Hello,

We run a chain of garden and pool shops and want our own cordless cleaning robot for the floors of private pools. Owners of pools up to 80 m² ask for something they can drop in, leave alone and lift out again. We expect to sell 30,000 a year.

It works outdoors in up to 2 m of chlorinated water at up to 28 °C, sealed to IP68, on floors that slope by up to 15°. It should travel at about 10 m/min, turn back at walls by itself, and draw 10 m³ of water an hour through a filter that holds back grit of 0.2 mm. Drain covers and liner folds must not catch it. Pools differ in shape, so the owner must be able to alter its path by hand.

One charge should last 90 minutes, with a rated input of 50 W. It has to charge within 6 hours from the 12.6 V, 1.8 A charger that we stock; its plug can be changed to suit.

It must sink by itself and land on its wheels. People will pull it out with one hand while some five litres of water are still inside, so allow 110 N. Dry, it may weigh 6.5 kg at most. Our shelves take 450 × 400 mm, 400 mm high. Emptying it must need no tools. It must not run out of the water, the 12 mm test finger must not reach a moving pump part, and the owner should see from the poolside that it is switched on.

The maker is a general household-goods firm. It has metalworking, plastics and assembly departments, and regular suppliers for castings, pressings, wire goods, textiles, rubber, extrusions, printed parts and electronics.

Please send us a design.

**Design reasoning**

**What the pool asks for**

Ninety minutes at 10 m/min is 900 m of travel, so a cleaned strip 180 mm wide passes over 80 m² twice. At that speed the water's drag is about 1.3 N (14 Pa on 0.09 m²). The slope adds a quarter of the submerged weight. The other load cases are 0.2 bar from outside and 110 N at the handle.

**1. Let the filtered water push the robot**

Driven wheels are the obvious choice. Drag and a submerged weight of about 8.1 N on 15° need 3.4 N, or 210 N mm at a 63 mm wheel radius and 25 rpm. That means a reducer of about 120:1 and more sealed shafts. The pump already moves 2.8 kg/s, and through about 1,650 mm² of free port this leaves at 1.7 m/s and pushes with 4.7 N. So the jet drives, and four wheels run free.

**2. Reverse with one motor and no diverter**

A diverter valve would need its own actuator. Instead, one motor shaft carries a propeller at each end, each facing its own nozzle. In either direction one propeller blows its nozzle's leaves open while the other sucks its leaves shut.

- Each propeller has 38 mm pitch. At 3,000 rpm it could sweep 20 m³/h through its disc, twice what is asked.
- About 2 kPa at 2.8 l/s is 5.6 W of water power. At an assumed 30 % efficiency this takes 0.06 N m. The bought motor gives 0.12 N m, which leaves half for the idle propeller and four shaft seals.
- Three acetal leaves close each mouth, each with a spring of 0.3 mm stainless wire.

**3. Steer without lifting the tail**

The owner turns either nozzle by up to 40° each way, against ticks on the cover. An O-ring squeezed by 10 % holds the setting. The mouth slants by 9° and the louvres behind it add 6°, so the jet leaves 15° off the axis. Turned by 40°, that gives 0.8 N sideways.

Set straight, the jet points down, and at a wall it tries to lift the tail about the leading axle: 1.2 N × 315 mm + 4.5 N × 61 mm = 650 N mm. An estimated submerged weight of 8.1 N resists with 1,080 N mm. At 30° the jet would reach 990 N mm and leave almost nothing to hold the tail down.

**4. Feel the wall without a seal**

Bump switches would need a moving bumper and a sensor at each end. A fin on a wet pivot does the job for both. Drag tilts it by 20 to 25° under way, and a 40 g steel counterweight stands it up when the robot stops. A Hall sensor reads its magnet through the housing wall, and the controller reverses the pump. Stops limit the fin to 30° each way.

**5. One dry box**

Motor, battery, board and sensors share one PC-ABS housing with 3.5 mm walls. At 0.2 bar, its largest flat, taken as a clamped 99 mm square, sees about 5 MPa. The lid's O-ring is squeezed by a quarter, and each shaft exit has two lip seals.

At 50 W, 90 minutes take 75 Wh. Six 2.5 Ah cells would give 5 Ah and last about 67 minutes, so the pack has six of 3.5 Ah: 7 Ah at 11.1 V, or 78 Wh.

At 50 W the motor loses 12 W (50 W less 0.12 N m × 314 rad/s). Through the air in the box alone, its can would rise by 6.5 K per watt. In 28 °C water that would bring the cells to about 61 °C, and the pack cuts out at 60 °C. So a soft silicone pad, 40 × 74 mm, fills the gap between the motor and the housing's floor. It has to be a low-siloxane grade, because in a sealed box the vapour of ordinary silicone wears out the motor's brushes. This path takes about 8 K per watt: 5.9 K in the wall, 1.3 K in the silicone, the rest in the water. Both together hold the can to 12 / (1/8 + 1/6.5) = 43 K above the water, or 71 °C. Only 6.6 W still go through the air, and the cells reach about 46 °C.

Owners may plug it in straight after a run, so the pack's board refuses charge above 45 °C, the usual limit for lithium-ion cells.

The switch knob needs no shaft into the box: its magnet works a reed switch under a clear cup. Two electrodes in the lid tell the controller whether it is under water.

The knob would hide a single lamp from the opposite side. So three stand round it, 120° apart, each under a slot of 7 × 2.6 mm in the collar. From any side of the pool, one of them is at most 60° round the knob.

**6. Sink, and land upright**

The housing displaces about 1.4 litres, centred 143 mm above the floor. Two stainless bars, 0.52 kg together, lie 25 mm above it. Buoyancy high and steel low turn the robot onto its wheels.

**7. Pick up dirt and cross the drains**

Two staggered slots, each 142 mm long, cover 182 mm of width. Rubber-faced flaps shut behind the dirt when the pump stops. A flat polyester mesh with 0.18 mm openings covers the bin.

The belly is 9 mm above the floor. Four rollers on the centre line reach down to 3.5 mm, so there they meet a fold or drain cover before the belly does. The bristles are 0.5 mm longer than the belly is high.

**8. Lift it, then open it**

Four fingers go through a window 82 mm wide and 20 mm high. The load runs from the upper cover through four screws into the body, then through the side covers to two clips that hook under ledges of the tray. Even if the clips took all 110 N, each would carry 55 N on a ledge 48 mm wide and 2.3 mm deep, or 0.5 MPa. The hook's top rises by only 3°, so the load does not wedge it out.

**9. Wheels that live in water**

The wheels are Ø126 × 37 mm. Each runs on an acetal sleeve with about 0.2 mm of radial play and no seal. Sleeve and bore taper alike, so the play stays even along the bearing.

**Making**

At 30,000 a year, a 60 s cycle fills one mould for 500 hours, so the plastic pieces are injection moulded, with draft on their faces.

- ASA, for sun and pool water: tray, body, covers, fin bearing caps, nozzles, valve seats, knob, collar and charging cap. The tray parts at its rim, with slides for the axle bosses; slides also form the body's nozzle bores.
- PP: wheels, hub caps, fin and its base, filter frame. The frame is moulded over its mesh, the fin base over its weight and magnet.
- Acetal: sleeves, rollers, leaves.
- PP-GF30: propellers, axle pins.
- ABS: ducts, flaps, brush bar, battery cradle. Clear PC: switch cup. PC-ABS: drive housing and lid.
- Stainless 316 bar, sawn: sinking weights (also drilled) and counterweight.
- Die-cut: flap sheets, mesh, battery pad. Coiled: leaf springs. Etched and soldered: control board.
- Bought: motor, low-siloxane silicone motor pad, 11.1 V 7 Ah pack, seals, O-rings, sensors, magnets, LEDs, electrode screws, M4 nuts and washers, charging socket, brush insert, and 54 thread-forming screws in two sizes.

**Cables**

All wiring stays in the dry box. Slack beside the motor lets the lid come off with its leads plugged in. Only a cord is outside; it ties the charging cap to the knob.

**Assembly and service**

1. Fit seals, Hall sensor, battery, motor pad, motor, socket and switch cup into the housing. Close the lid with the board on it, and leak-test.
2. Add propellers, ducts and nozzle O-rings.
3. Fit the fin base and covers to the body, then the drive from below.
4. Push on the nozzles with their leaves and valve seats, and fit the stop screws. Add knob, collar, knob cap and charging cap.
5. Fit rollers, weights, flaps, wheels and brush to the tray.
6. Lay in the filter, lower the top until both clips catch, and plug in the fin.

The owner opens the two clips to rinse bin and filter. For drive repairs the collar unlocks and lifts off together with the knob.

**Check against the brief**

| Target | Verdict |
|---|---|
| 450 × 400 × 400 mm | Met: 392 × 361 × 345 mm, fin included |
| 6.5 kg | Met: 5.8 kg |
| 0.2 mm grit | Open: the mesh has 0.18 mm openings, but gaps of almost 0.5 mm round the nozzles let a little water past it, as do three 3 mm holes in the body (two vents and the fin well's drain) and gaps of about 0.3 mm round the tray's four wheel lugs and the drive housing's two necks. Such grit fits through them all, so the gaps need seals, and the holes a mesh |
| Test finger | To be tested: about 8 mm between the duct's vanes and under 12 mm between its guard bars stop the finger, but its tapered tip goes in part of the way |
| Path altered by hand | To be tested: the nozzles turn by hand, but their 0.8 N sideways has to overcome the wheels' grip |
| Emptying without tools | To be tested: two clips and no screws, but ribs stiffen the clips, and the pull that springs each hook 2.3 mm off its ledge has still to be worked out |
| 50 W rated input | Met: the bought motor's rating |
| 90 minutes | To be tested: at a constant 50 W the pack has to deliver 75 Wh (50 W × 1.5 h), or 6.8 Ah at 11.1 V. Its 7 Ah last 93 minutes by this sum, barely enough, so the run has to be timed at 50 W |
| Charging in 6 h | To be tested: 7 Ah at 1.8 A is 3.9 h, plus the taper and any wait for the cells to cool to 45 °C |
| 10 m³/h, 80 m² | To be tested |
| 10 m/min | Open: on a level floor 4.5 N of thrust balances the drag only near 19 m/min (10 × √(4.5 / 1.3)), rolling drag aside. The valve seats' ports and the robot's drag must be rematched, with the slope in mind, or the buyer asked whether faster travel suits |
| 15° slope | To be tested: 2.1 N of weight and 1.3 N of drag against 4.5 N along the floor |
| Wall reversal, drains and folds, sinking and landing upright | To be tested |
| IP68 at 2 m; 110 N lift | To be tested |
| Off when out of water | To be tested |
| 28 °C water | To be tested: at 50 W the cells reach about 46 °C by estimate, and the pack cuts out at 60 °C |
| Visible when on | To be tested: one of three lamps is within 60° of any side, but they may be faint in sunshine |

Besides the speed and the leaks past the filter, three weak spots remain. The cells' 46 °C is an estimate, so how warm they get in 90 minutes at 50 W has to be measured; a wait before charging counts towards the 6 hours. The lamps may be faint in sunshine, so they have to be looked at from every side of a pool at 2 m depth. The tail's hold on the floor depends on the submerged weight, so that is weighed on the first samples.

design.py (build123d, millimetres) builds the pieces and their assembly, and ends with product, the parts list, where each made piece names the folder of its shop programs. Its other words: bodies: what moves as one, the first standing still; joins: how the copies of a body hold; joints: a tree, each at 0 in the pose drawn; stops: copies that meet at the end of a range; rolls: how it runs on the floor; springs: their two ends; cables: drawn only; order: each copy with the way it comes from, and how far; show: about six seconds of the product at work; along: threaded on before the wire is fixed; yearly: how many are made in a year; spec: the ratings, loads, sizes and flows of such a product; drives: what moves each axis. Part 1 of 3:

FILE: design.py
"""Cordless jet-driven pool floor cleaner. x runs along the axles (the fin is on +x), y from nozzle to nozzle (the handle is on +y)."""

import math
from functools import cache

from build123d import *


UP, DOWN = (0, 0, 1), (0, 0, -1)
SIDES = (1, -1)
CORNERS = [(sx, sy) for sy in (-1, 1) for sx in SIDES]
WALL = 3.2

# Thread-forming screws: diameter, length, pilot hole, clearance hole, boss
SMALL_D, SMALL_L, SMALL_PILOT, SMALL_CLEAR, SMALL_BOSS = 2.9, 9.5, 2.3, 3.4, 6.4
LARGE_D, LARGE_L, LARGE_PILOT, LARGE_CLEAR, LARGE_BOSS = 3.5, 16, 2.8, 4.2, 7.6

# Wheels
AXLE_Y, WHEEL_R, WHEEL_W, WHEEL_X = 133, 63, 37, 143.5
TREAD_EDGE_R, TREAD_PITCHES, GROOVE_W = 61.4, 54, 2.2
POCKETS, POCKET_R, POCKET_FLOOR, SPOKE_W, SPOKE_WAIST, SPOKE_R, WEB_Z = 5, 53.6, 9, 8.6, 25, 100, 27
HUB_TOP, HUB_SEAT, CAP_BORE, CAP_D, BEAD_Z = 32, 21, 19.6, 23, 27
STUB_D, STUB_FLANGE_R, STUB_BOSS_D, STUB_BOSS_L = 15.8, 9.4, 11.6, 19

# Tray and the arches over the axles
SEAM = WHEEL_R
ARCH_R, FLARE_R, FLARE_X, FLARE_BLEND, END_X, LUG_R = 54, 59, 129, 12, 142, 16
BELLY, STUB_SEAT = SEAM - ARCH_R, HUB_SEAT + 0.4 + WHEEL_X - END_X
TRAY_WALL, SIDE_X, SIDE_FOOT_X, BILGE_R = 3.5, 123.6, 122.6, 10
RECESS_X, RECESS_W, LEDGE_Z = 108, 60, 42
INLET_X, INLET_Y, INLET_L, INLET_W = 20, 120, 142, 24
ROLLER_YS, ROLLER_Z, ROLLER_R, ROLLER_W = (-153, -37, 37, 153), 17, 13.5, 7.6
PIN_D, PIN_L, TAB_L, TAB_W, TAB_T, ROLLER_TAB_X = 4, 22, 10, 9, 3.4, 13.5
BRUSH_L, BRUSH_W, BRUSH_H, TUFTS, TUFT_PITCH, TUFT_OVER = 211, 9.5, 7, 40, 5, 0.5
BRUSH_LEG_X, BRUSH_CATCH_Z, BACKING_W, BACKING_H = 60, 27, 4.2, 4.5
BARB_Z = BRUSH_CATCH_Z - BELLY + 0.05
FLAP_Y, FLAP_Z, FLAP_L, FLAP_W, FLAP_SLOPE, FLAP_SWING = 140.5, 38, 150, 41, 14, 50
FLAP_TAB_X, SHEET_CORNER = FLAP_L / 2 + 0.5 + TAB_L / 2, 2
WEIGHT_Y, WEIGHT_Z, WEIGHT_L, WEIGHT_W, WEIGHT_T, WEIGHT_SCREW_X = 77, 22, 180, 30, 6, 60

# Filter
SEAT_Z, SEAT_X, SEAT_Y = 52, 119.2, 174
FILTER_TOP, FILTER_X, FILTER_Y, FLANGE_X, FLANGE_Y, FILTER_WALL = 67, 113, 176.5, 120.7, 182, 2.4
WINDOW_X, WINDOW_Y, FILTER_BAR, MESH_LAP, MESH_T, MESH_CORNER = 100, 164, 5, 7, 0.5, 5
FILTER_RIM_H, FILTER_RIM_T, FILTER_PAD_D = 5, 1.6, 6
FILTER_PADS = [(sx * (WINDOW_X + 3.5), sx * y) for sx in SIDES for y in (WINDOW_Y + 3.5, -14, -WINDOW_Y - 3.5)]

# Dome: half-length, height and half-width above its base, and how full its outlines are
DOME_BASE, DOME_L, DOME_H, DOME_W = 20, 182.5, 230.5, 141
DOME_SIDE, DOME_PLAN, DOME_END = 2.7, (2.9, 1.9), (3, 3.2)
LIP_OUT, LIP_FROM_R, LIP_TO_R, LIP_ANGLES = 9, 80, 44, (50, 170)
COVER_WALL, PANEL_X, PANEL_LEAN, PANEL_R = 3, 135.5, 1.2, 1000
SKIRT_Z, SKIRT_R, CLIP_Y, CLIP_TOP = 26, 13, 29, 58
HOOK_X, HOOK_TOP, HOOK_RAMPS, HOOK_RIBS, SKIRT_RIBS, SKIRT_RIB_TOP = 120.9, LEDGE_Z - 0.3, (-19, -6, 6, 19), (-22.5, -7.5, 7.5, 22.5), (-42, 42), 150
POCKET_X, POCKET_Z, POCKET_W, POCKET_LEAN = 90, 201, 42, 12

# Upper cover
STRIPE_X, TROUGH_X, TROUGH_L, TROUGH_H, STRIPE_END, CHEEK_X, JOINT = 44, 35, 177, 223, 164, 51.5, 0.4
HANDLE_Y, HANDLE_L, HANDLE_W, HANDLE_RIM, HANDLE_LEAN, HANDLE_FLOOR, DRAIN_PITCH = 80, 128, 25, 4, 4, 207.5, 28
GRIP_X, GRIP_Z, GRIP_T, RAMP_Y, RAMP_FALL, SHUT_LEAN = 41, 219.5, 4.8, 72, 23, 3
GRIP_Y = HANDLE_Y + HANDLE_W / 2 - 0.3
STRIPE_SEAM_Z, TICK_RADII, TICK_STEP, MARK_W, MARK_DEPTH = 182, (43.5, 50), 10, 0.7, 0.3
KNOB_Y, WELL_D, WELL_FLOOR, WELL_DRAIN = -13, 73, 228.5, (28.5, -17.3)
PORT_Y, PORT_WELL_D, PORT_WELL_FLOOR = 49.5, 26.4, 226

# Hood of the main body: height, half-width, half-length, reach of the cut corners
DECK, DIP_FLOOR, SPRUE_Y = 203.5, 195.5, 26
HOOD = [(SEAM - 3, SIDE_X, 152, 222), (116, 122, 146, 212), (165, 111, 136, 188), (DECK, 88.5, 113, 160)]
COVER_LUG_W, COVER_LUG_H = 8.4, 17
COVER_SCREWS = [(x, y * sy, z) for sy in SIDES for x, y, z in ((111.5, 62, 123), (96.5, 33, 167))]
STRIPE_SCREWS = [(x * sx, y, z) for x, y, z in ((22, -104, DECK), (31, 110, DIP_FLOOR)) for sx in SIDES]
HOLD_DOWN_X, HOLD_DOWN_YS, HOLD_DOWN_Z = 117, (-75, -25, 25, 75), SEAT_Z + FILTER_WALL + 0.1
DRIVE_SCREWS, DRIVE_LUG_Z, DRIVE_LUG_T, LUG_DRAFT = [(60 * sx, y) for y in (-57, 33) for sx in SIDES], 184, 4, 0.55

# Fin
FIN_Z, FIN_SWING, FIN_LEAN, FIN_T, FIN_HUB_D, FIN_HUB_X, FIN_HUB_L = 209.5, 30, 7, 2.4, 14, 96, 11.5
FIN_TIP, FIN_RIB_PITCH, FIN_RIB_H = (80, 135.5), 15, 4
FIN_RIBS = [(68, 95.5), (44, 92.5), (39, 89.5), (40, 86.5), (44, 83.5), (55, 80.5)]
SADDLE_XS, SADDLE_SCREW, JOURNAL_D, FIN_WELL, FIN_WELL_FLOOR = (52, 85), 9, 8, (56.5, 80.5), 155
SADDLE_TOP = FIN_Z + JOURNAL_D / 2 + 0.3
BOB_R, BOB_D, BOB_L, BOB_WALL, FIN_MAGNET, PLUG_W, PLUG_X, CATCH_X = 37, 20, 16, 2.2, (12, 3), 6.6, 89.2, 102
BOB_X = FIN_WELL[0] + FIN_MAGNET[1] + 2.6

# Nozzles
JET_Z, MOUTH_Y, NOZZLE_L, NOZZLE_R, MOUTH_SLANT, NOZZLE_SWING, FLUTES = 124, 182, 76, 38.2, 9, 40, 24
MOUTH_T, LEAF_R, LEAF_FRONT, LEAF_BACK, LEAF_SWING, LEAF_EDGE, MOUTH_EDGE = 4, 32.7, 3.3, 1.2, 79, 3.7, 2.2
HINGE_X, HINGE_Y, HINGE_Z, SIDE_BARREL, TONGUE_BARREL, TRUNNION_D, TRUNNION_L = 26, -25, -2.7, 30, 14, 2.2, 4.7
NOZZLE_BORE, NOZZLE_WAIST, NOZZLE_STOP_Y, VALVE_SEAT_R, VALVE_SEAT_T, VALVE_SEAT_FLAT = 35.9, -38, 118, 34.4, 2.4, 33.9
LOUVRE_LEAN, LOUVRE_PITCH, LOUVRE_T, LOUVRE_L, LOUVRES = 6, 12, 1.6, 16, 4
# Torsion spring of a leaf: wire, mean radius, pitch, whole turns, fixed leg, height at which the other leg meets the leaf, preload
SPRING_WIRE, SPRING_R, SPRING_PITCH, SPRING_TURNS, SPRING_FOOT, SPRING_REACH, SPRING_PRELOAD = 0.3, 1.45, 0.32, 6, 2.2, 2.5, 25
SPRING_ROOM = 2.9

# Sealed drive
CASE_X, CASE_BOTTOM, CASE_TOP, CASE_R, CASE_END, CASE_MOUTH, CASE_WALL, CASE_RIM = 53, 88, 198.5, 22, 66, 62, 3.5, 1.5
LID_CORD, GLAND_BORE, GLAND_DEPTH, GLAND_W, LID_LIP = 2.5, -1.8, 5.3, 3.2, 3
LID_SCREWS = [(57.5 * sx, z) for z in (106, 138, 170) for sx in SIDES]
MOTOR_D, MOTOR_END, PILOT_D, PILOT_L, PEG_X, SHAFT_D, SHAFT_END = 52, 50, 22, 8, 19, 6, 113.5
SHAFT_NOSE_D, SHAFT_FLAT, WASHER_T, THIN_NUT_T, TAG_T = 4, 1.5, 0.8, 2, 0.3
SEAL_D, SEAL_W, SEAL_Y, SEALS, CUSHION_CORD, CUSHION_GAP = 16, 7, 65.7, 2, 3, 2.4
PROP_Y, PROP_L, PROP_R, PROP_PITCH, BLADES, BLADE_T = 94, 12, 31, 38, 3, 1.8
HUB_RIB_R, HUB_RIB_TURN, HUB_RIB_FOOT = 6, 67, 0.5
DUCT_FOOT_R, DUCT_THROAT, DUCT_END, DUCT_R, DUCT_BORE, DUCT_SCREW_X, DUCT_BOSS_L, GUARD_BARS = 41, 24, 62, 35.5, 32, 45.5, 8, 18
VANES, VANE_PITCH, VANE_T, VANE_L = 6, 9.8, 1.8, 9
CELL_D, PACK_L, PACK_Y, PACK_Z, CRADLE_SCREW_X, CRADLE_Y, PAD_CORNER = 18.7, 67.5, -60.5, 172.5, 38, -54.5, 5
MOTOR_PAD_W, MOTOR_PAD_L, MOTOR_PAD_Y, MOTOR_PAD_TOP = 40, 74, -3, 104
BOARD_L, BOARD_W, BOARD_T, BOARD_Y, BOARD_Z, BOARD_CORNER = 88, 46, 1.6, 54, 167, 6
BOARD_HOLES = [(37 * sx, 17 * sy) for sx, sy in CORNERS]
# Headers on the board: first pin, the way of the row, pitch, height
PLUGS = {"battery": ((22, 16), 0, 3.96, 10), "motor": ((19, -2), -90, 3.96, 10), "charge": ((-21, 17), 180, 2.5, 7),
         "switch": ((-38, 3), -90, 2, 6), "Hall": ((-30, -17), 0, 2, 6), "water": ((-20, -17), 0, 2, 6)}
ELECTRODES, ELECTRODE_L, ELECTRODE_BOSS, ELECTRODE_GLAND, TAG_EYE, TAG_TURN = [(22 * sx, 104) for sx in SIDES], 12, 2, 0.75, 12.25, 30
HALL_SIZE, REED_SIZE, LAMPS, LAMP_X, LAMP_SEAT_R, MOTOR_TAGS = (4, 18, 7), (16, 4, 4), 3, 15.4, 3.2, [(22 * sx, 4) for sx in SIDES]

# Switch knob and charging port
COLLAR_D, COLLAR_TOP, COLLAR_TEETH, STEM_D, KNOB_TOP, KNOB_T, KNOB_R, KNOB_TAIL, KNOB_SWING = 55, 250, 44, 28, 264.5, 4.5, 18.5, 24, 90
PORT_CAP_D, PORT_CAP_TOP, CORD_EYE_Z = 24, 248.5, 244
NECK_D, NECK_BORE, NECK_TOP, CUP_FLOOR, STEM_FOOT, KNOB_MAGNET, LUG_W, STOP_W = 45, 38, 243.3, 231, 233.3, (6, 3), 5, 3.2
PORT_D, PORT_BORE, PORT_TOP, SOCKET_D, SOCKET_Z, SOCKET_FLANGE, SOCKET_NOSE_D = 20, 16, 233, 12, 224, 5.6, 11.4
SOCKET_GROOVES, SOCKET_PIN, MAGNET_SEAT = ((1, 3.7), (7.2, 9.2)), 9.4, STEM_FOOT + 1.4
CUP_TOP, COLLAR_FOOT, CAP_HEAD, CAP_FOOT = NECK_TOP + 2.1, WELL_FLOOR + 0.6, PORT_TOP + 1.6, PORT_WELL_FLOOR + 0.5
# Bayonets of collar and cap: height, diameter and reach of the pins, and the turn that locks them
NECK_PINS, PORT_PINS = (233.6, 3, 24.6, 17), (230.4, 2.4, 11.7, 27)
DECK_HOLES = [(KNOB_Y, NECK_D + 5.2), (PORT_Y, PORT_D + 4.4)]

MOUTH = Rot(MOUTH_SLANT, 0, 0)


def slope(degrees):
    return math.tan(math.radians(degrees))


def facing(at, way):
    """A plane whose first axis is x, or y if it faces along x."""
    return Plane(at, x_dir=(0, 1, 0) if abs(way[0]) > 0.99 else (1, 0, 0), z_dir=way)


def post(at, way, d, length, draft=0.5):
    """A round boss, pin or hole of diameter d at its foot, which narrows along way by the draft."""
    plane = facing(at, way)
    return Solid.make_cone(d / 2, d / 2 - length * slope(draft), length, plane) if draft else Solid.make_cylinder(d / 2, length, plane)


def rib(at, way, width, depth, length, draft=0.5, radius=0):
    """A rib, pad or pocket of width x depth at its foot, which narrows along way by the draft."""
    with BuildPart() as block:
        with BuildSketch(facing(at, way)):
            RectangleRounded(width, depth, radius) if radius else Rectangle(width, depth)
        extrude(amount=length, taper=draft)
    return block.part


def turned(profile, at=(0, 0, 0), way=UP):
    """The (radius, height) outline revolved about way."""
    with BuildPart() as body:
        with BuildSketch(Plane.XZ):
            Polygon(*profile, align=None)
        revolve(axis=Axis.Z)
    return facing(at, way).location * body.part


def pilot(at, way, d, depth):
    """A cored hole with its lead-in, which has the diameter d at a depth of 4."""
    mouth, floor = (d / 2 + (4 - z) * slope(0.55) for z in (0.4, depth))
    return turned([(0, -0.2), (mouth + 0.6, -0.2), (mouth, 0.4), (floor, depth), (0, depth)], at, way)


def slab(x, y, z):
    """A plain box between two values along each axis."""
    return Solid.make_box(max(x) - min(x), max(y) - min(y), max(z) - min(z), Plane((min(x), min(y), min(z))))


# ---------------------------------------------------------------- outer forms

def end_wall(sx, way, inset):
    """The inside of an end wall, which thickens from the seam upward (1) or downward (-1)."""
    return Plane((sx * (END_X - inset), 0, SEAM), z_dir=(sx, 0, way * slope(0.6)))


def arches(inset, way):
    """The two barrels round the axles, which flare toward the wheels."""
    half = [(0, END_X), (FLARE_R - inset, END_X), (FLARE_R - inset, END_X - 1.5), (ARCH_R - inset, FLARE_X)]
    with BuildPart() as barrel:
        with BuildSketch(Plane.XZ) as outline:
            Polygon(*[(r, -h) for r, h in half], *reversed(half), align=None)
            fillet(outline.vertices().group_by(Axis.X)[1], FLARE_BLEND + inset)
        revolve(axis=Axis.Z)
    with BuildPart() as barrels:
        with Locations(*[Rot(0, 0, turn) * Pos(0, -AXLE_Y, SEAM) * Rot(0, 90 * way, 0) for turn in (0, 180)]):
            add(barrel.part)
        for sx in SIDES if inset else ():
            split(bisect_by=end_wall(sx, way, inset), keep=Keep.BOTTOM)
    return barrels.part


def tray_form(inset):
    with BuildPart() as form:
        with BuildSketch(Plane.XZ) as belly:
            Polygon((inset - SIDE_FOOT_X, BELLY + inset), (SIDE_FOOT_X - inset, BELLY + inset), (SIDE_X - inset, SEAM + 1), (inset - SIDE_X, SEAM + 1), align=None)
            fillet(belly.vertices().group_by(Axis.Y)[0], BILGE_R - inset)
        extrude(amount=AXLE_Y, both=True)
        add(arches(inset, -1))
        split(bisect_by=Plane.XY.offset(SEAM + (0.5 if inset else 0)), keep=Keep.BOTTOM)
    return form.part


def hood(inset):
    with BuildPart() as form:
        for z, x, y, corner in HOOD:
            x, y, corner = x - inset * 1.05, y - inset * 1.05, corner - inset * 1.5
            with BuildSketch(Plane.XY.offset(z - inset * (z == DECK))) as level:
                quarter = [(x, corner - x), (corner - y, y)]
                half = quarter + [(-u, v) for u, v in reversed(quarter)]
                Polygon(*half, *[(-u, -v) for u, v in half], align=None)
                fillet(level.vertices(), 20 - inset)
        loft(ruled=True)
    return form.part


def fin_well_width():
    return 2 * (BOB_R * math.sin(math.radians(FIN_SWING)) + BOB_D / 2 + BOB_WALL + 0.35)


def ramp_plane(drop):
    """The middle of the handle's floor, which falls toward the grip."""
    return Plane(Pos(0, RAMP_Y, HANDLE_FLOOR) * Rot(-RAMP_FALL, 0, 0)).offset(-drop)


def body_form(inset):
    """Arches and hood, with the channels for the covers' lugs, the dip for the fingers behind the handle and the well in which the fin's counterweight swings."""
    with BuildPart() as form:
        add(arches(inset, 1))
        if inset:
            add(post((0, -200, JET_Z), (0, 1, 0), 2 * (NOZZLE_R + 0.6 + inset), 400, 0), mode=Mode.SUBTRACT)
        add(hood(inset))
        split(bisect_by=Plane.XY.offset(SEAM - (0.5 if inset else 0)), keep=Keep.TOP)
        for x, y, z in COVER_SCREWS:
            half = COVER_LUG_W / 2 + 0.3 + inset
            add([rib((sx * (x - half + 20), y, z - inset), UP, 40, 2 * half, 100, -0.5, 2 + inset) for sx in SIDES], mode=Mode.SUBTRACT)
        with BuildPart(mode=Mode.SUBTRACT):
            add(rib((0, HANDLE_Y + 20, DIP_FLOOR - inset), UP, 2 * (GRIP_X + COVER_WALL + 1 + inset), 80, 20, -1))
            split(bisect_by=ramp_plane(COVER_WALL + 0.8 + inset), keep=Keep.TOP)
        add(rib((sum(FIN_WELL) / 2, KNOB_Y, FIN_WELL_FLOOR - inset), UP, FIN_WELL[1] - FIN_WELL[0] - 0.8 + 2 * inset, fin_well_width() - 0.4 + 2 * inset, 60, -0.5, 1 + inset), mode=Mode.SUBTRACT)
    return form.part


def dome_row(x):
    """Half-length and height of the dome at x."""
    return [size * (1 - (abs(x) / DOME_W) ** m) ** (1 / n) for size, (m, n) in ((DOME_L, DOME_PLAN), (DOME_H, DOME_END))]


def side_point(x, length, height, turn):
    c, s = math.cos(turn), math.sin(turn)
    full = (abs(c) ** DOME_SIDE + abs(s) ** DOME_SIDE) ** (-1 / DOME_SIDE)
    return Vector(x, length * full * c, DOME_BASE + height * full * s)


def dome_point(x, turn):
    """A point of the side cover, which flares into a lip over each arch."""
    p = side_point(x, *dome_row(x), turn)
    along, above = abs(p.Y) - AXLE_Y, p.Z - SEAM
    near = min(max((LIP_FROM_R - math.hypot(along, above)) / (LIP_FROM_R - LIP_TO_R), 0), 1)
    around = min(max((math.degrees(math.atan2(above, along)) - LIP_ANGLES[0]) / (LIP_ANGLES[1] - LIP_ANGLES[0]), 0), 1)
    return p + Vector(LIP_OUT * near ** 2 * (3 - 2 * near) * math.sin(math.pi * around) ** 2, 0, 0)


def ring(points):
    points = [Vector(p.X, p.Y, DOME_BASE) if k in (0, len(points) - 1) else p for k, p in enumerate(points)]
    return Wire([Edge.make_spline(points, parameters=list(range(len(points)))), Edge.make_line(points[-1], points[0])])


@cache
def dome(inset):
    """The +x half of the dome, flattened at the side into the panel that carries the clip."""
    rows, steps, first, last, rings = 16, 40, 30, 138, []
    for i in range(rows + 1):
        x, points = first + (last - first) * math.sin(1.35 * i / rows) / math.sin(1.35), []
        for turn in (math.pi * k / steps for k in range(steps + 1)):
            outward = (dome_point(x, turn + 0.01) - dome_point(x, turn - 0.01)).cross(dome_point(x + 0.2, turn) - dome_point(x - 0.2, turn)).normalized()
            p = dome_point(x, turn) - outward * inset
            points.append(Vector(x - inset * (i > 0), p.Y, p.Z) if i in (0, rows) else p)
        rings.append(ring(points))
    with BuildPart() as form:
        add(Solid.make_loft(rings))
        add(post((PANEL_X - PANEL_R, 0, PANEL_R * slope(PANEL_LEAN) * -1), (-slope(PANEL_LEAN), 0, 1), 2 * (PANEL_R - inset), 300, 0), mode=Mode.INTERSECT)
    return form.part


@cache
def stripe_form(inset):
    """The middle of the dome: a shallow trough between two rims, its ends set back round the nozzles."""
    half = [(TROUGH_X + inset / 3, TROUGH_L, TROUGH_H), (STRIPE_X - 2.5 + inset / 3, *dome_row(STRIPE_X - 2.5)), (57, *dome_row(57)), (74 + inset, *dome_row(74 + inset))]
    rings = []
    for x, length, height in [(-x, a, b) for x, a, b in reversed(half)] + half:
        turns = [math.pi * k / 24 for k in range(25)]
        ways = [(side_point(x, length, height, t + 0.01) - side_point(x, length, height, t - 0.01)).normalized() for t in turns]
        rings.append(ring([side_point(x, length, height, t) - Vector(0, w.Z, -w.Y) * inset for t, w in zip(turns, ways)]))
    with BuildPart() as form:
        add(Solid.make_loft(rings, ruled=True))
        for sy in SIDES:
            with BuildSketch(Plane.XY.offset(JET_Z + 50)):
                x, y = NOZZLE_R + 3.4 + inset / 2, STRIPE_END - 1 - inset
                Polygon((-x, sy * y), (x, sy * y), (x + 30, sy * (y + 27)), (-x - 30, sy * (y + 27)), align=None)
            extrude(amount=160, dir=DOWN, taper=1, mode=Mode.SUBTRACT)
    return form.part


def stripe_outline(gap):
    """All that the upper cover takes of the dome: the stripe, its cheeks beside the nozzles and the ends of the handle."""
    with BuildPart() as outline:
        with BuildSketch(Plane.XZ):
            with BuildLine():
                top, cheek = (STRIPE_X + gap, JET_Z + 34), (CHEEK_X + gap, JET_Z - 2)
                Polyline((0, 270), (STRIPE_X + 1 + gap, 270), top)
                RadiusArc(top, cheek, 95)
                Polyline(cheek, (CHEEK_X + 1 + gap, 0), (0, 0))
                mirror(about=Plane.YZ)
            make_face()
        extrude(amount=200, both=True)
        with BuildSketch(Plane.XY.offset(HANDLE_FLOOR - 8)):  # the handle's ends taper, so that the side covers draw
            with BuildLine():
                r, middle = HANDLE_W / 2 + HANDLE_RIM + gap, (HANDLE_L - HANDLE_W) / 2
                x, y = middle + r * math.sin(math.radians(HANDLE_LEAN)), r * math.cos(math.radians(HANDLE_LEAN))
                end = ThreePointArc((x, HANDLE_Y - y), (middle + r, HANDLE_Y), (x, HANDLE_Y + y))
                edge = STRIPE_X + 0.3 + gap
                for s, corner in ((-1, end @ 0), (1, end @ 1)):
                    FilletPolyline(corner, (edge, HANDLE_Y + s * (y + (x - edge) * slope(HANDLE_LEAN))), (edge, HANDLE_Y + s * HANDLE_W), radius=5 - gap)
                    Line((edge, HANDLE_Y + s * HANDLE_W), (0, HANDLE_Y + s * HANDLE_W))
                mirror(about=Plane.YZ)
            make_face()
        extrude(amount=60)
    return outline.part


def nozzle_arch(gap):
    """The opening in both ends of the upper cover."""
    r = NOZZLE_R + 2.6 + gap
    with BuildPart() as opening:
        with BuildSketch(Plane.XZ):
            with BuildLine():
                ThreePointArc((r, JET_Z), (0, JET_Z + r), (-r, JET_Z))
                Polyline((-r, JET_Z), (-r - 7, 0), (r + 7, 0), (r, JET_Z))
            make_face()
        extrude(amount=260, both=True)
    return opening.part


def over_arches(gap):
    """All that lies below the tops of the two arches, with room for the upper cover's feet."""
    with BuildPart() as below:
        with BuildSketch(Plane.YZ):
            SlotCenterToCenter(2 * AXLE_Y, 2 * (ARCH_R + gap))
            with Locations((0, -40)):
                Rectangle(2 * (AXLE_Y + ARCH_R + gap), 80)
        extrude(amount=100, both=True)
    return Pos(0, 0, SEAM) * below.part


def cover_outline():
    """The side cover seen along the axles: it clears the arches and hangs between them as a skirt."""
    with BuildPart() as outline:
        for x, r in ((28, ARCH_R - 0.4), (140, FLARE_R + 2.3)):
            with BuildSketch(Plane.YZ.offset(x)):
                with BuildLine():
                    y, far = AXLE_Y - r, AXLE_Y + r * math.cos(math.radians(20))
                    Line((0, SKIRT_Z), (y - SKIRT_R, SKIRT_Z))
                    RadiusArc((y - SKIRT_R, SKIRT_Z), (y, SKIRT_Z + SKIRT_R), -SKIRT_R)
                    Line((y, SKIRT_Z + SKIRT_R), (y, SEAM))
                    arc = ThreePointArc((y, SEAM), (AXLE_Y, SEAM + r), (far, SEAM + r * math.sin(math.radians(20))))
                    Polyline(arc @ 1, (200, 270), (0, 270))
                    mirror(about=Plane.YZ)
                make_face()
        loft(ruled=True)
    return outline.part


def fin_pocket(grow, start):
    with BuildPart() as pocket:
        with BuildSketch(Plane.YZ.offset(start)) as section:
            half, height = POCKET_W / 2 + grow, 50
            Polygon(*[(KNOB_Y + s * (half + up * slope(POCKET_LEAN)), POCKET_Z - grow + up) for s, up in ((-1, 0), (1, 0), (1, height), (-1, height))], align=None)
            fillet(section.vertices(), 3.5 + grow)
        extrude(amount=45, taper=-1)
        if not grow:
            fillet(pocket.faces().sort_by(Axis.X)[0].edges(), 2.5)
    return pocket.part


# ---------------------------------------------------------------- tray

def flap_place(sy):
    """The hinge of the flap at the front (-1) or rear (1) inlet; the two inlets are staggered."""
    return Rot(0, 0, 90 + 90 * sy) * Pos(INLET_X, -FLAP_Y, FLAP_Z)


def roller_pocket(grow):
    """The cross-shaped pocket of one belly roller, about its own axle."""
    foot, pin_top = BELLY - ROLLER_Z - 2, PIN_D / 2
    return [rib((0, 0, foot), UP, ROLLER_W + 1.8 + 2 * grow, 2 * ROLLER_R + 4 + 2 * grow, ROLLER_R + 1 - foot + grow, 0.5, 2 + grow),
            rib((ROLLER_TAB_X, 0, foot), UP, TAB_L + 1.4 + 2 * grow, TAB_W + 0.8 + 2 * grow, TAB_T / 2 - foot + grow, 0.5, 0.6 + grow),
            rib((-2.5, 0, foot), UP, PIN_L + 2 + 2 * grow, PIN_D + 0.6 + 2 * grow, pin_top - foot + grow, 0.5)]


def lug_gussets(foot):
    """Two ribs behind each wheel's lug, above that height."""
    with BuildPart() as gussets:
        for sx, sy in CORNERS:
            with BuildPart():
                add([rib((sx * (END_X - 11.8), sy * AXLE_Y + dy, 0), UP, 21, 3, SEAM + 9.5) for dy in (-10, 10)])
                split(bisect_by=Plane((sx * (END_X - 4), 0, SEAM + 9.5), z_dir=(-sx, 0, 0.75)), keep=Keep.BOTTOM)
        split(bisect_by=Plane.XY.offset(foot), keep=Keep.TOP)
    return gussets.part


def make_tray():
    with BuildPart() as room:
        add(tray_form(TRAY_WALL))
        # The filter lies on a rim that runs all round the dirt bin
        with BuildPart(mode=Mode.SUBTRACT):
            add(rib((0, 0, SEAT_Z), DOWN, 2 * SEAT_X + 4.4, 2 * SEAT_Y + 4.4, SEAT_Z, -0.5, 8))
            add(rib((0, 0, SEAT_Z), DOWN, 2 * SEAT_X, 2 * SEAT_Y, SEAT_Z, 0.5, 6), mode=Mode.SUBTRACT)
        add(rib((0, 0, SEAT_Z), UP, 2 * FLANGE_X + 0.8, 2 * AXLE_Y, 12, -1))
        solid = [lug_gussets(1), rib((0, 0, 0), UP, 2 * RECESS_X, BRUSH_W + 0.8 + 2 * WALL, BELLY + BRUSH_H + WALL)]
        for sx in SIDES:
            solid.append(rib((sx * (RECESS_X + 20 - WALL - 0.7), 0, 0), UP, 40, RECESS_W + 1.4 + 2 * WALL, LEDGE_Z + WALL, 1, 4))
            solid.append(rib((sx * BRUSH_LEG_X, 0, BRUSH_CATCH_Z), DOWN, 7.4, 10, 12, -0.5))
        for y in ROLLER_YS:
            solid += [Pos(0, y, ROLLER_Z) * pocket for pocket in roller_pocket(2.4)]
            solid.append(post((ROLLER_TAB_X, y, ROLLER_Z + 11.5), DOWN, SMALL_BOSS + 1, 10, -0.5))
        for sx, sy in CORNERS:
            solid.append(post((sx * WEIGHT_SCREW_X, sy * WEIGHT_Y, WEIGHT_Z), DOWN, LARGE_BOSS, 14, -0.5))
            solid.append(rib((sx * WEIGHT_SCREW_X, sy * WEIGHT_Y, WEIGHT_Z), DOWN, 1.8, WEIGHT_W - 2, 14, -0.5))
            solid.append(flap_place(sy) * post((sx * FLAP_TAB_X, 0, -TAB_T / 2), DOWN, SMALL_BOSS, 32, -0.5))
            solid.append(flap_place(sy) * rib((sx * FLAP_TAB_X, 0, -TAB_T / 2 - 4), DOWN, 1.6, 22, 28, -0.5))
        for sy in SIDES:
            with BuildPart(mode=Mode.PRIVATE) as inlet:
                add(rib((0, FLAP_Y - INLET_Y, 0), DOWN, INLET_L + 5.2, INLET_W + 5.2, FLAP_Z, -0.5, 2))
                split(bisect_by=Plane(Rot(-FLAP_SLOPE, 0, 0) * Pos(0, 0, -2)), keep=Keep.BOTTOM)
            solid.append(flap_place(sy) * inlet.part)
            solid.append(rib((0, sy * (INLET_Y + INLET_W / 2 + 3), ROLLER_Z + ROLLER_R + 2), DOWN, ROLLER_W + 4, 5, 25, -0.5))
        add(solid, mode=Mode.SUBTRACT)

    with BuildPart() as tray:
        add(tray_form(0))
        fillet([edge for edge in tray.edges() if edge.geom_type in (GeomType.BSPLINE, GeomType.ELLIPSE) and edge.center().Z < SEAT_Z], 2)  # the sides blend into the barrels
        add(room.part, mode=Mode.SUBTRACT)
        add(lug_gussets(SEAT_Z))
        for sx, sy in CORNERS:  # each wheel stands on a round lug
            with BuildPart():
                add(post((sx * END_X, sy * AXLE_Y, SEAM), (-sx, 0, 0), 2 * LUG_R, 2 * TRAY_WALL, 0))
                split(bisect_by=end_wall(sx, -1, TRAY_WALL), keep=Keep.TOP)
            add(post((sx * END_X, sy * AXLE_Y, SEAM), (sx, 0, 0), STUB_BOSS_D + 0.4, STUB_BOSS_L))
        cut = [rib((0, 0, BELLY - 1), UP, 2 * RECESS_X + 4, BRUSH_W + 0.6, BRUSH_H + 1)]
        for sx in SIDES:
            with BuildPart(mode=Mode.PRIVATE) as recess:  # the ledge under which a clip hooks has a step behind it
                add(rib((sx * (RECESS_X + 20 - 0.7), 0, 0), UP, 40, RECESS_W + 1.4, LEDGE_Z + 1, 1, 1.5))
                add(rib((sx * (RECESS_X + 25), 0, LEDGE_Z), UP, 40, 2 * RECESS_W, 2, -1), mode=Mode.SUBTRACT)
            cut.append(recess.part)
            cut.append(rib((sx * BRUSH_LEG_X, 0, BRUSH_CATCH_Z + 1), DOWN, 3.2, 5.6, 14, -0.5))
        for y in ROLLER_YS:
            cut += [Pos(0, y, ROLLER_Z) * pocket for pocket in roller_pocket(0)]
            cut.append(pilot((ROLLER_TAB_X, y, ROLLER_Z + TAB_T / 2), UP, SMALL_PILOT, 7.8))
        for sy in SIDES:
            cut.append(rib((-sy * INLET_X, sy * INLET_Y, BELLY - 1), UP, INLET_L, INLET_W, FLAP_Z - BELLY, -0.5, 1))
        for sx, sy in CORNERS:
            cut.append(pilot((sx * (END_X + STUB_BOSS_L), sy * AXLE_Y, SEAM), (-sx, 0, 0), LARGE_PILOT, STUB_BOSS_L))
            cut.append(pilot((sx * WEIGHT_SCREW_X, sy * WEIGHT_Y, WEIGHT_Z), DOWN, LARGE_PILOT, 11))
            cut.append(flap_place(sy) * pilot((sx * FLAP_TAB_X, 0, -TAB_T / 2), DOWN, SMALL_PILOT, 22.5))
        add(cut, mode=Mode.SUBTRACT)
    return tray.part


def wheel_pockets(*levels):
    """The five rounded triangles between the waisted spokes, through (height, inset) levels."""
    with BuildPart() as pocket:
        for z, inset in levels:
            with BuildSketch(Plane.XY.offset(z)) as outline:
                Circle(POCKET_R - inset)
                for s in SIDES:
                    with Locations(Rot(0, 0, s * 180 / POCKETS) * Pos(SPOKE_WAIST, -s * (SPOKE_R + SPOKE_W / 2))):
                        Circle(SPOKE_R - inset, mode=Mode.INTERSECT)
                fillet(outline.vertices().sort_by(Axis.X)[0], 12 - inset)
                fillet([outline.vertices().sort_by(Axis.Y)[k] for k in (0, -1)], 8 - inset)
        loft(ruled=True)
    return [Rot(0, 0, 360 * k / POCKETS) * pocket.part for k in range(POCKETS)]


def make_wheel():
    middle, face = WHEEL_W / 2, WEB_Z + 2.5
    with BuildPart() as wheel:
        add(wheel_pockets((POCKET_FLOOR, 0.5), (face, 0), (WHEEL_W, 0.15)))
        with BuildSketch(Plane.XZ):
            with BuildLine():
                ThreePointArc((TREAD_EDGE_R, 1), (WHEEL_R, middle), (TREAD_EDGE_R, WHEEL_W - 1.5))
                Polyline((TREAD_EDGE_R, WHEEL_W - 1.5), (59.8, WHEEL_W), (52, WHEEL_W), (51.8, face), (12.6, face), (12.5, HUB_TOP), (CAP_BORE / 2 + 0.6, HUB_TOP), (CAP_BORE / 2 + 0.04, HUB_TOP - 1),
                         (CAP_BORE / 2, BEAD_Z + 0.7), (CAP_BORE / 2 + 0.48, BEAD_Z + 0.5), (CAP_BORE / 2 + 0.48, BEAD_Z - 1), (CAP_BORE / 2 - 0.03, BEAD_Z - 2.2), (CAP_BORE / 2 - 0.08, HUB_SEAT),
                         (STUB_D / 2 + 0.5, HUB_SEAT), (STUB_D / 2 + 0.22, HUB_SEAT - 0.3), (STUB_D / 2, -1), (10.5, -1), (10.8, HUB_SEAT - 2.5), (12.6, HUB_SEAT - 2.5), (12.8, WEB_Z),
                         (54.4, WEB_Z), (54.6, WHEEL_W - 3.5), (58.4, WHEEL_W - 3.5), (58.9, 0), (60.6, 0), (TREAD_EDGE_R, 1))
            make_face()
        revolve(axis=Axis.Z)
        add(turned([(0, HUB_TOP + 1), (12, HUB_TOP + 1), (51, WHEEL_W + 0.05), (0, WHEEL_W + 0.05)]), mode=Mode.SUBTRACT)
        add(wheel_pockets((POCKET_FLOOR + 2.6, 2.9), (WHEEL_W + 1, 2.2)), mode=Mode.SUBTRACT)
        with PolarLocations(38, POCKETS):  # each pocket drains
            add(post((0, 0, POCKET_FLOOR + 3), DOWN, 8, 4, 2), mode=Mode.SUBTRACT)
        # Tread: a row of grooves open to each side, and a staggered row over the crown
        grooves = []
        for s in SIDES:
            with BuildPart(mode=Mode.PRIVATE) as groove:
                with BuildSketch(Plane((TREAD_EDGE_R - 0.3, 0, middle + s * 16.5), x_dir=(0, 0, 1), z_dir=(1, 0, s * 0.04))):
                    with BuildLine():
                        end = ThreePointArc((-s * 10, -GROOVE_W / 2), (-s * (10 + GROOVE_W / 2), 0), (-s * 10, GROOVE_W / 2))
                        Polyline(end @ 1, (s * 4, GROOVE_W / 2 + 0.2), (s * 4, -GROOVE_W / 2 - 0.2), end @ 0)
                    make_face()
                extrude(amount=3)
            grooves.append(groove.part)
        with BuildPart(mode=Mode.PRIVATE) as groove:
            for z in (-14, 0, 14):
                with BuildSketch(Plane.XY.offset(middle + z)), Locations((WHEEL_R - 0.7 - abs(z) * slope(0.8), 0)):
                    Rectangle(3, GROOVE_W + 2 * abs(z) * slope(0.8), align=(Align.MIN, Align.CENTER))
            loft(ruled=True)
        grooves.append(Rot(0, 0, 180 / TREAD_PITCHES) * groove.part)
        with PolarLocations(0, TREAD_PITCHES):
            add(grooves, mode=Mode.SUBTRACT)
    return wheel.part


def make_hub_cap():
    r = CAP_BORE / 2 - 0.02
    with BuildPart() as cap:
        with BuildSketch(Plane.XZ):
            with BuildLine():
                RadiusArc((0, 2.3), (CAP_D / 2 - 0.6, 1.6), 85)
                Polyline((CAP_D / 2 - 0.6, 1.6), (CAP_D / 2, 1), (CAP_D / 2, 0), (r, 0), (r, BEAD_Z - HUB_TOP + 0.65), (r + 0.49, BEAD_Z - HUB_TOP + 0.45), (r + 0.49, BEAD_Z - HUB_TOP - 0.8),
                         (r - 0.3, BEAD_Z - HUB_TOP - 2.4), (r - 1.1, BEAD_Z - HUB_TOP - 2.4), (r - 1.25, 0.2), (0, 0.2), (0, 2.3))
            make_face()
        revolve(axis=Axis.Z)
        with PolarLocations(r, 2):  # the skirt is slit, so that its bead springs in
            add(rib((0, 0, -0.5), DOWN, 5, 4, 8, -3), mode=Mode.SUBTRACT)
    return cap.part


def make_stub_axle():
    """A flanged sleeve over the tray's boss, on which the wheel runs"""
    seat, r = STUB_SEAT, STUB_D / 2
    with BuildPart() as axle:
        with BuildSketch(Plane.XZ):
            Polygon((STUB_BOSS_D / 2 + 0.7, 0.3), (r - 0.5, 0.3), (r - 0.22, 0.8), (r, seat), (STUB_FLANGE_R, seat), (STUB_FLANGE_R - 0.1, seat + 2.2), (4.3, seat + 2.2), (4.2, STUB_BOSS_L + 2.5), (LARGE_CLEAR / 2, STUB_BOSS_L + 2.5),
                    (LARGE_CLEAR / 2, STUB_BOSS_L), (STUB_BOSS_D / 2 + 0.16, STUB_BOSS_L), (STUB_BOSS_D / 2 + 0.34, 0.8), align=None)
        revolve(axis=Axis.Z)
    return axle.part


def make_roller():
    with BuildPart() as roller:
        with BuildSketch(Plane.XZ):
            with BuildLine():
                half, bore = ROLLER_W / 2, PIN_D / 2 + 0.2
                Polyline((bore, 0), (bore + 0.05, half - 0.4), (bore + 0.4, half), (4.6, half), (5.4, 2.2))
                Spline((5.4, 2.2), (10.5, 2), (ROLLER_R, 0), tangents=((1, 0), (0.1, -1)))
                mirror(about=Plane.XZ)
            make_face()
        revolve(axis=Axis.Z)
    return roller.part


def make_axle_pin():
    """A pin with a screw tab: the axle of a belly roller, and, out of sight, the hinge of an inlet flap."""
    with BuildPart() as pin:
        with BuildSketch():
            RectangleRounded(TAB_L, TAB_W, 1)
        extrude(amount=TAB_T / 2, both=True, taper=2)
        add(turned([(0, -0.5), (TAB_T / 2 - 0.1, -0.5), (PIN_D / 2, 0.5), (PIN_D / 2, PIN_L - 0.6), (PIN_D / 2 - 0.6, PIN_L), (0, PIN_L)], (-TAB_L / 2, 0, 0), (-1, 0, 0)))
        Cylinder(SMALL_CLEAR / 2, 2 * TAB_T, mode=Mode.SUBTRACT)
    return pin.part


def barb_window(sx):
    with BuildPart() as window:
        for z, near, far, half in ((0, 0.5, 4.6, 2.9), (BARB_Z, 1.5, 2.6, 1.9)):
            with BuildSketch(Plane.XY.offset(z)), Locations((sx * (BRUSH_LEG_X + (near + far) / 2), 0)):
                Rectangle(far - near, 2 * half)
        loft()
    return window.part


def make_brush_bar():
    with BuildPart() as bar:
        add(rib((0, 0, 0), UP, BRUSH_L, BRUSH_W, BRUSH_H, 1, 1))
        add(rib((0, 0, 0), UP, TUFTS * TUFT_PITCH + 0.6, BACKING_W + 0.3, BACKING_H, 1), mode=Mode.SUBTRACT)
        with GridLocations(BRUSH_L - 5, 0, 2, 1):
            add(post((0, 0, 0), UP, 2.2, BACKING_H, 1), mode=Mode.SUBTRACT)
        for sx in SIDES:  # two snap legs, each over its moulding window
            with BuildPart():
                with BuildSketch(Plane.XZ):
                    Polygon(*[(sx * (BRUSH_LEG_X + x), z) for x, z in ((-0.9, BRUSH_H - 1), (2.2, BRUSH_H - 1), (2.2, BARB_Z + 0.5), (1, BARB_Z + 3), (0.2, BARB_Z + 3))], align=None)
                extrude(amount=3, both=True)
                add(rib((sx * BRUSH_LEG_X, 0, 0), UP, 10, 4, BARB_Z + 4, 0.6), mode=Mode.INTERSECT)
            add(barb_window(sx), mode=Mode.SUBTRACT)
    return bar.part


def make_bristles():
    """The floor bends the 0.1 mm nylon bristles back by their overlength."""
    with BuildPart() as strip:
        Box(TUFTS * TUFT_PITCH, BACKING_W, BACKING_H, align=(Align.CENTER, Align.CENTER, Align.MIN))
        with GridLocations(TUFT_PITCH, 0, TUFTS, 1):
            add(post((0, 0, 0), DOWN, 3, BELLY + TUFT_OVER, -4))
    return strip.part


def make_inlet_flap():
    """A grid that carries the rubber sheet and closes by its own weight"""
    with BuildPart() as flap:
        with BuildSketch(Plane.XY.offset(-1)):
            with Locations((0, FLAP_W / 2)):
                Rectangle(FLAP_L - 1, FLAP_W)
            with Locations((0, FLAP_W / 2 + 2)), GridLocations(35.5, 16.5, 4, 2):
                RectangleRounded(32, 13, 1.5, mode=Mode.SUBTRACT)
        extrude(amount=3)
        for sx in SIDES:
            add(post((sx * FLAP_L / 2, 0, 0), (-sx, 0, 0), 8, PIN_L + 2, 0))
            add(pilot((sx * FLAP_L / 2, 0, 0), (-sx, 0, 0), PIN_D + 0.55, PIN_L), mode=Mode.SUBTRACT)
    return flap.part


def make_flap_sheet():
    with BuildPart() as sheet:
        with BuildSketch():
            RectangleRounded(FLAP_L - 1, FLAP_W - 5, SHEET_CORNER)
        extrude(amount=1)
    return sheet.part


def make_sinking_weight():
    """It brings the centre of mass under the centre of buoyancy, so that the cleaner lands on its wheels"""
    with BuildPart() as weight:
        Box(WEIGHT_L, WEIGHT_W, WEIGHT_T, align=(Align.CENTER, Align.CENTER, Align.MIN))
        with GridLocations(2 * WEIGHT_SCREW_X, 0, 2, 1):
            Cylinder(LARGE_CLEAR / 2, 3 * WEIGHT_T, mode=Mode.SUBTRACT)
    return weight.part


def make_filter_frame():
    """Its flange lies on the bin's rim, where the body's ribs hold it down against the suction."""
    top = FILTER_TOP - SEAT_Z
    with BuildPart() as frame:
        add(rib((0, 0, 0), UP, 2 * FLANGE_X, 2 * FLANGE_Y, FILTER_RIM_H, 1, 8))
        add(rib((0, 0, FILTER_WALL), UP, 2 * (FLANGE_X - FILTER_RIM_T), 2 * (FLANGE_Y - FILTER_RIM_T), FILTER_RIM_H, -1, 8 - FILTER_RIM_T), mode=Mode.SUBTRACT)
        # A skirt along each side plugs into the bin, so that the flange cannot roll off the rim
        add([rib((sx * (SEAT_X - 1.2), 0, 0), DOWN, 1.9, 2 * SEAT_Y - 12, FILTER_RIM_H, 3) for sx in SIDES])
        add(rib((0, 0, 0), UP, 2 * FILTER_X + 1, 2 * FILTER_Y + 1, top, 2, 9))
        add(rib((0, 0, 0), UP, 2 * (FILTER_X - FILTER_WALL) + 1, 2 * (FILTER_Y - FILTER_WALL) + 1, top - FILTER_WALL - MESH_T, 2, 6.6), mode=Mode.SUBTRACT)
        add([post((x, y, top), UP, FILTER_PAD_D, 1, 10) for x, y in FILTER_PADS])
        with BuildSketch(Plane.XY.offset(top)):
            with GridLocations(WINDOW_X + FILTER_BAR / 2, WINDOW_Y + FILTER_BAR / 2, 2, 2):
                RectangleRounded(WINDOW_X - FILTER_BAR / 2, WINDOW_Y - FILTER_BAR / 2, 1.5)
        extrude(amount=-5, taper=3, mode=Mode.SUBTRACT)
        with Locations((0, 0, top - FILTER_WALL - MESH_T)):
            add(make_filter_mesh(), mode=Mode.SUBTRACT)
    return frame.part


def make_filter_mesh():
    """Woven polyester with openings of 0.18"""
    with BuildPart() as mesh:
        with BuildSketch():
            RectangleRounded(2 * (WINDOW_X + MESH_LAP), 2 * (WINDOW_Y + MESH_LAP), MESH_CORNER)
        extrude(amount=MESH_T)
    return mesh.part


# ---------------------------------------------------------------- body and covers

def nozzle_bore(sy):
    """It fits the nozzle closely, so that little water gets past the filter here."""
    return post((0, sy * 120, JET_Z), (0, sy, 0), 2 * NOZZLE_R + 0.5, 120, -0.5)

def make_body():
    with BuildPart() as room:
        add(body_form(WALL))
        solid = [post((x, y, DRIVE_LUG_Z + DRIVE_LUG_T), UP, LARGE_BOSS, 20, -0.5) for x, y in DRIVE_SCREWS]
        solid += [rib((sx * (END_X - 5), sy * AXLE_Y + dy, SEAM - 1), UP, 10, 2, 60, -0.5) for sx, sy in CORNERS for dy in (-30, 30)]
        with BuildPart(mode=Mode.SUBTRACT):  # ribs under the arches, whose feet hold the filter down
            add([rib((sx * x, sy * AXLE_Y, SEAM - 1), UP, 1.4, 2 * ARCH_R, ARCH_R, -0.5) for sx, sy in CORNERS for x in (55, 92)])
            add(hood(WALL), mode=Mode.SUBTRACT)
            with BuildSketch(Plane.YZ):
                half = [(FILTER_Y + 2.5, SEAM - 3), (FILTER_Y + 2.3, FILTER_TOP + 0.1), (WINDOW_Y + 4, FILTER_TOP + 0.1), (WINDOW_Y - 4, 93), (AXLE_Y + 10, 103)]
                Polygon(*half, *[(-y, z) for y, z in reversed(half)], align=None)
            extrude(amount=FILTER_X, both=True, mode=Mode.SUBTRACT)
        add(solid, mode=Mode.SUBTRACT)

    with BuildPart() as body:
        add(body_form(0))
        add(room.part, mode=Mode.SUBTRACT)
        # Tongues that drop into the tray's corners
        solid = [rib((sx * (END_X - 7), sy * AXLE_Y + dy, SEAM), DOWN, 6, 2, 4, 1) for sx, sy in CORNERS for dy in (-30, 30)]
        for x in SADDLE_XS:
            solid += [post((x, KNOB_Y + s * SADDLE_SCREW, SADDLE_TOP), DOWN, SMALL_BOSS, 11.5, -0.5) for s in SIDES]
            solid.append(rib((x, KNOB_Y, SADDLE_TOP), DOWN, 4, 2 * SADDLE_SCREW, 11.5, -0.5))
        solid.append(post((0, SPRUE_Y, SADDLE_TOP), DOWN, 4.2, 11.5, -0.5))  # the stub of the sprue
        add(solid)
        with BuildPart():  # ribs down the sides and across the arches hold the filter's flange on its seat
            add([rib((sx * HOLD_DOWN_X, sy * (AXLE_Y + 6), HOLD_DOWN_Z), UP, 1.4, 70, 62, -0.5) for sx, sy in CORNERS])
            add([rib((sx * (HOLD_DOWN_X + 4), y, HOLD_DOWN_Z), UP, 12, 1.4, 90, -0.5) for sx in SIDES for y in HOLD_DOWN_YS])
            with BuildPart(mode=Mode.INTERSECT):
                add(Pos(0, 0, 0.5) * body_form(WALL / 2))
                add(rib((0, 0, HOLD_DOWN_Z), UP, 2 * HOLD_DOWN_X + 3, 2 * FLANGE_Y, SEAM - HOLD_DOWN_Z, -8))
        with BuildPart():  # two collars under the deck close on the drive round its necks
            for y, d in DECK_HOLES:
                add(turned([(d / 2, DECK - 1), (d / 2 + 2, DECK - 1), (d / 2 + 1.8, CASE_TOP - 3), (d / 2 + 0.2, CASE_TOP - 3)], (0, y, 0)))
            split(bisect_by=Plane((0, CASE_MOUTH, CASE_TOP + 0.3), z_dir=(0, -slope(1), 1)), keep=Keep.TOP)
            split(bisect_by=Plane((0, CASE_MOUTH - LID_LIP - 0.5, CASE_TOP), z_dir=(0, 1, -slope(1))), keep=Keep.BOTTOM)
        cut = [nozzle_bore(sy) for sy in SIDES]
        cut += [post((sx * (END_X - 5), sy * AXLE_Y, SEAM), (sx, 0, 0), 2 * LUG_R + 0.6, 6, 0) for sx, sy in CORNERS]
        for x in SADDLE_XS:
            cut += [pilot((x, KNOB_Y + s * SADDLE_SCREW, SADDLE_TOP), DOWN, SMALL_PILOT, 9.5) for s in SIDES]
            with BuildPart(mode=Mode.PRIVATE) as notch:
                with BuildSketch(Plane.YZ.offset(x)):
                    with BuildLine():
                        r = JOURNAL_D / 2 + 0.2
                        ThreePointArc((KNOB_Y - r, FIN_Z), (KNOB_Y, FIN_Z - r), (KNOB_Y + r, FIN_Z))
                        Polyline((KNOB_Y + r, FIN_Z), (KNOB_Y + r + 0.2, FIN_Z + 8), (KNOB_Y - r - 0.2, FIN_Z + 8), (KNOB_Y - r, FIN_Z))
                    make_face()
                extrude(amount=3, both=True)
            cut.append(notch.part)
        cut += [pilot((x, y, DRIVE_LUG_Z + DRIVE_LUG_T), UP, LARGE_PILOT, 13.5) for x, y in DRIVE_SCREWS]
        cut += [post((0, y, DECK), DOWN, d, WALL + 5, -1) for y, d in DECK_HOLES]
        cut += [post((x, y, z + 1), DOWN, LARGE_CLEAR, WALL + 2, 0) for x, y, z in STRIPE_SCREWS + [(sx * x, y, z) for sx in SIDES for x, y, z in COVER_SCREWS]]
        # Air leaves by two vents in the deck as the cleaner sinks, and the fin's well drains
        cut += [post((x, y, z + 1), DOWN, 3, WALL + 2, 0) for x, y, z in ((0, -80, DECK), (-60, 80, DECK), (sum(FIN_WELL) / 2, KNOB_Y, FIN_WELL_FLOOR))]
        add(cut, mode=Mode.SUBTRACT)
    return body.part


def handle_tub(grow):
    with BuildPart() as tub:
        with BuildSketch(Plane.XY.offset(255)):
            with Locations((0, HANDLE_Y)):
                SlotOverall(HANDLE_L + 0.6 + 2 * grow, HANDLE_W + 0.6 + 2 * grow)
        extrude(amount=HANDLE_FLOOR - grow - 255, taper=1)
        fillet(tub.faces().sort_by(Axis.Z)[0].edges(), 3 + grow)
    return tub.part


def shut_plane():
    """The mouth of the finger recess, from the front of the grip down to the end of the handle's floor."""
    return Plane(Pos(0, GRIP_Y, GRIP_Z + GRIP_T / 2) * Rot(-90 - SHUT_LEAN, 0, 0))


def handle_ramp(grow):
    with BuildPart() as ramp:
        add(rib((0, HANDLE_Y + 5, HANDLE_FLOOR + 4), DOWN, 2 * (GRIP_X + grow), 30, 20, 1))
        split(bisect_by=ramp_plane(grow), keep=Keep.TOP)
        split(bisect_by=shut_plane(), keep=Keep.BOTTOM)
    return ramp.part


def finger_recess():
    """The window in the handle's outer wall: four fingers go through it and hook under the grip and the skin behind it."""
    with BuildPart() as recess:
        with BuildSketch(Plane.YZ):
            with BuildLine():
                level, foot = GRIP_Z + GRIP_T / 2, DIP_FLOOR - 5
                grip = ThreePointArc((GRIP_Y, level), (GRIP_Y + GRIP_T / 2, GRIP_Z), (GRIP_Y + GRIP_T, level))
                Polyline(grip @ 1, (GRIP_Y + GRIP_T + 2, foot), (GRIP_Y - (level - foot) * slope(SHUT_LEAN), foot), grip @ 0)
            make_face()
        extrude(amount=2 * GRIP_X, both=True)
        add(rib((0, GRIP_Y, foot), UP, 2 * GRIP_X + 0.6, 40, 40), mode=Mode.INTERSECT)
    return recess.part


def stripe_marks():
    """At both ends: a seam across the stripe, and the ticks by which the nozzle is set."""
    def on_trough(x, z):
        return Vector(x, TROUGH_L * (1 - ((z - DOME_BASE) / TROUGH_H) ** DOME_SIDE) ** (1 / DOME_SIDE))
    lines = [[on_trough(sx * TROUGH_X, STRIPE_SEAM_Z) for sx in SIDES]]
    for turn in map(math.radians, range(-NOZZLE_SWING, NOZZLE_SWING + 1, TICK_STEP)):
        lines.append([on_trough(r * math.sin(turn), JET_Z + r * math.cos(turn)) for r in TICK_RADII])
    with BuildPart() as marks:
        with BuildSketch(Plane.XY.offset(JET_Z)):
            for start, end in lines:
                with Locations((start + end) / 2):
                    Rectangle((end - start).length, MARK_W, rotation=math.degrees(math.atan2(end.Y - start.Y, end.X - start.X)))
            mirror(about=Plane.XZ)
        extrude(amount=80)
        add(stripe_form(MARK_DEPTH), mode=Mode.SUBTRACT)
    return marks.part


def wells(grow):
    """The sunk seats of the switch collar and the charging cap."""
    return [post((0, y, floor - grow), UP, d - 0.6 + 2 * grow, 30, -1) for y, d, floor in ((KNOB_Y, WELL_D, WELL_FLOOR), (PORT_Y, PORT_WELL_D, PORT_WELL_FLOOR))]


def make_upper_cover():
    with BuildPart() as room:
        add(stripe_form(COVER_WALL))
        add([handle_tub(COVER_WALL), handle_ramp(COVER_WALL), *wells(COVER_WALL)], mode=Mode.SUBTRACT)
        add(rib((0, PORT_Y + PORT_WELL_D / 2 + 2.4, PORT_WELL_FLOOR - COVER_WALL + 0.5), UP, 14, 4, 20, -1), mode=Mode.SUBTRACT)
        add(rib((0, GRIP_Y + GRIP_T / 2 + 0.4, GRIP_Z - 1), UP, 2 * GRIP_X + 2, GRIP_T - 1, 14, -2), mode=Mode.SUBTRACT)
        add([rib((sx * (GRIP_X + 1), GRIP_Y + 12, DIP_FLOOR + 1.5), UP, 1.5, 30, 36, -0.5) for sx in SIDES], mode=Mode.SUBTRACT)  # the cheeks of the finger recess
        # Four bosses and a collar under the well stand on the body's deck, and two ribs tie the handle to the well
        add([rib((sx * 22, 39, DECK + 0.4), UP, 1.5, 56, 42, -0.5) for sx in SIDES], mode=Mode.SUBTRACT)
        add([post(at, UP, LARGE_BOSS, 30, -0.5) for at in STRIPE_SCREWS], mode=Mode.SUBTRACT)
        add(turned([(26, DECK), (27.8, DECK), (28.1, WELL_FLOOR - 1), (25.7, WELL_FLOOR - 1)], (0, KNOB_Y, 0)), mode=Mode.SUBTRACT)
        # The two bosses in the recess stand free under a cross rib, so that the float's rope can be tied round one
        add(rib((0, STRIPE_SCREWS[-1][1], GRIP_Z - 9), UP, 2 * GRIP_X + 2, 1.6, 14, -0.5), mode=Mode.SUBTRACT)

    with BuildPart() as cover:
        add(stripe_form(0))
        add(stripe_outline(0), mode=Mode.INTERSECT)
        add(handle_tub(0), mode=Mode.SUBTRACT)
        fillet([edge for edge in cover.edges(Select.NEW) if edge.bounding_box().min.Z > GRIP_Z], 2.5)
        add([nozzle_arch(0), over_arches(0.5)], mode=Mode.SUBTRACT)
        add(room.part, mode=Mode.SUBTRACT)
        add([handle_ramp(0), *wells(0)], mode=Mode.SUBTRACT)
        add([finger_recess(), stripe_marks()], mode=Mode.SUBTRACT)
        cut = [pilot((x, y, z), UP, LARGE_PILOT, 14.5 + (DECK - z) / 2) for x, y, z in STRIPE_SCREWS]
        cut += [post((k * DRAIN_PITCH, HANDLE_Y, HANDLE_FLOOR), DOWN, 3.5, 9, 0) for k in (-1, 0, 1)]
        cut += [post((sx * WELL_DRAIN[0], KNOB_Y + WELL_DRAIN[1], WELL_FLOOR + 1), DOWN, 2.5, 5, 0) for sx in SIDES]
        cut += [post((0, KNOB_Y, WELL_FLOOR + 1), DOWN, NECK_D + 5, 5, 0), post((0, PORT_Y, PORT_WELL_FLOOR + 1), DOWN, PORT_D + 4, 5, 0)]
        add(cut, mode=Mode.SUBTRACT)
    return cover.part


def cover_lug(at):
    """A hollow lug that lies on the floor of its channel in the body, and is screwed to it from below"""
    r, length = COVER_LUG_W / 2, 30
    with BuildPart() as lug:
        with BuildSketch():
            with BuildLine():
                nose = ThreePointArc((0, r), (-r, 0), (0, -r))
                Polyline(nose @ 1, (length, -r - length * slope(0.6)), (length, r + length * slope(0.6)), nose @ 0)
            make_face()
        extrude(amount=COVER_LUG_H + 1)
        split(bisect_by=Plane((0, 0, COVER_LUG_H), z_dir=(-slope(0.6), 0, 1)), keep=Keep.BOTTOM)
        add([rib((r + length / 2, 0, 0), UP, length + 1, COVER_LUG_W - 3.2, COVER_LUG_H - 2, 0.6, 1), pilot((0, 0, 0), UP, LARGE_PILOT, COVER_LUG_H - 2)], mode=Mode.SUBTRACT)
    return Pos(at) * lug.part
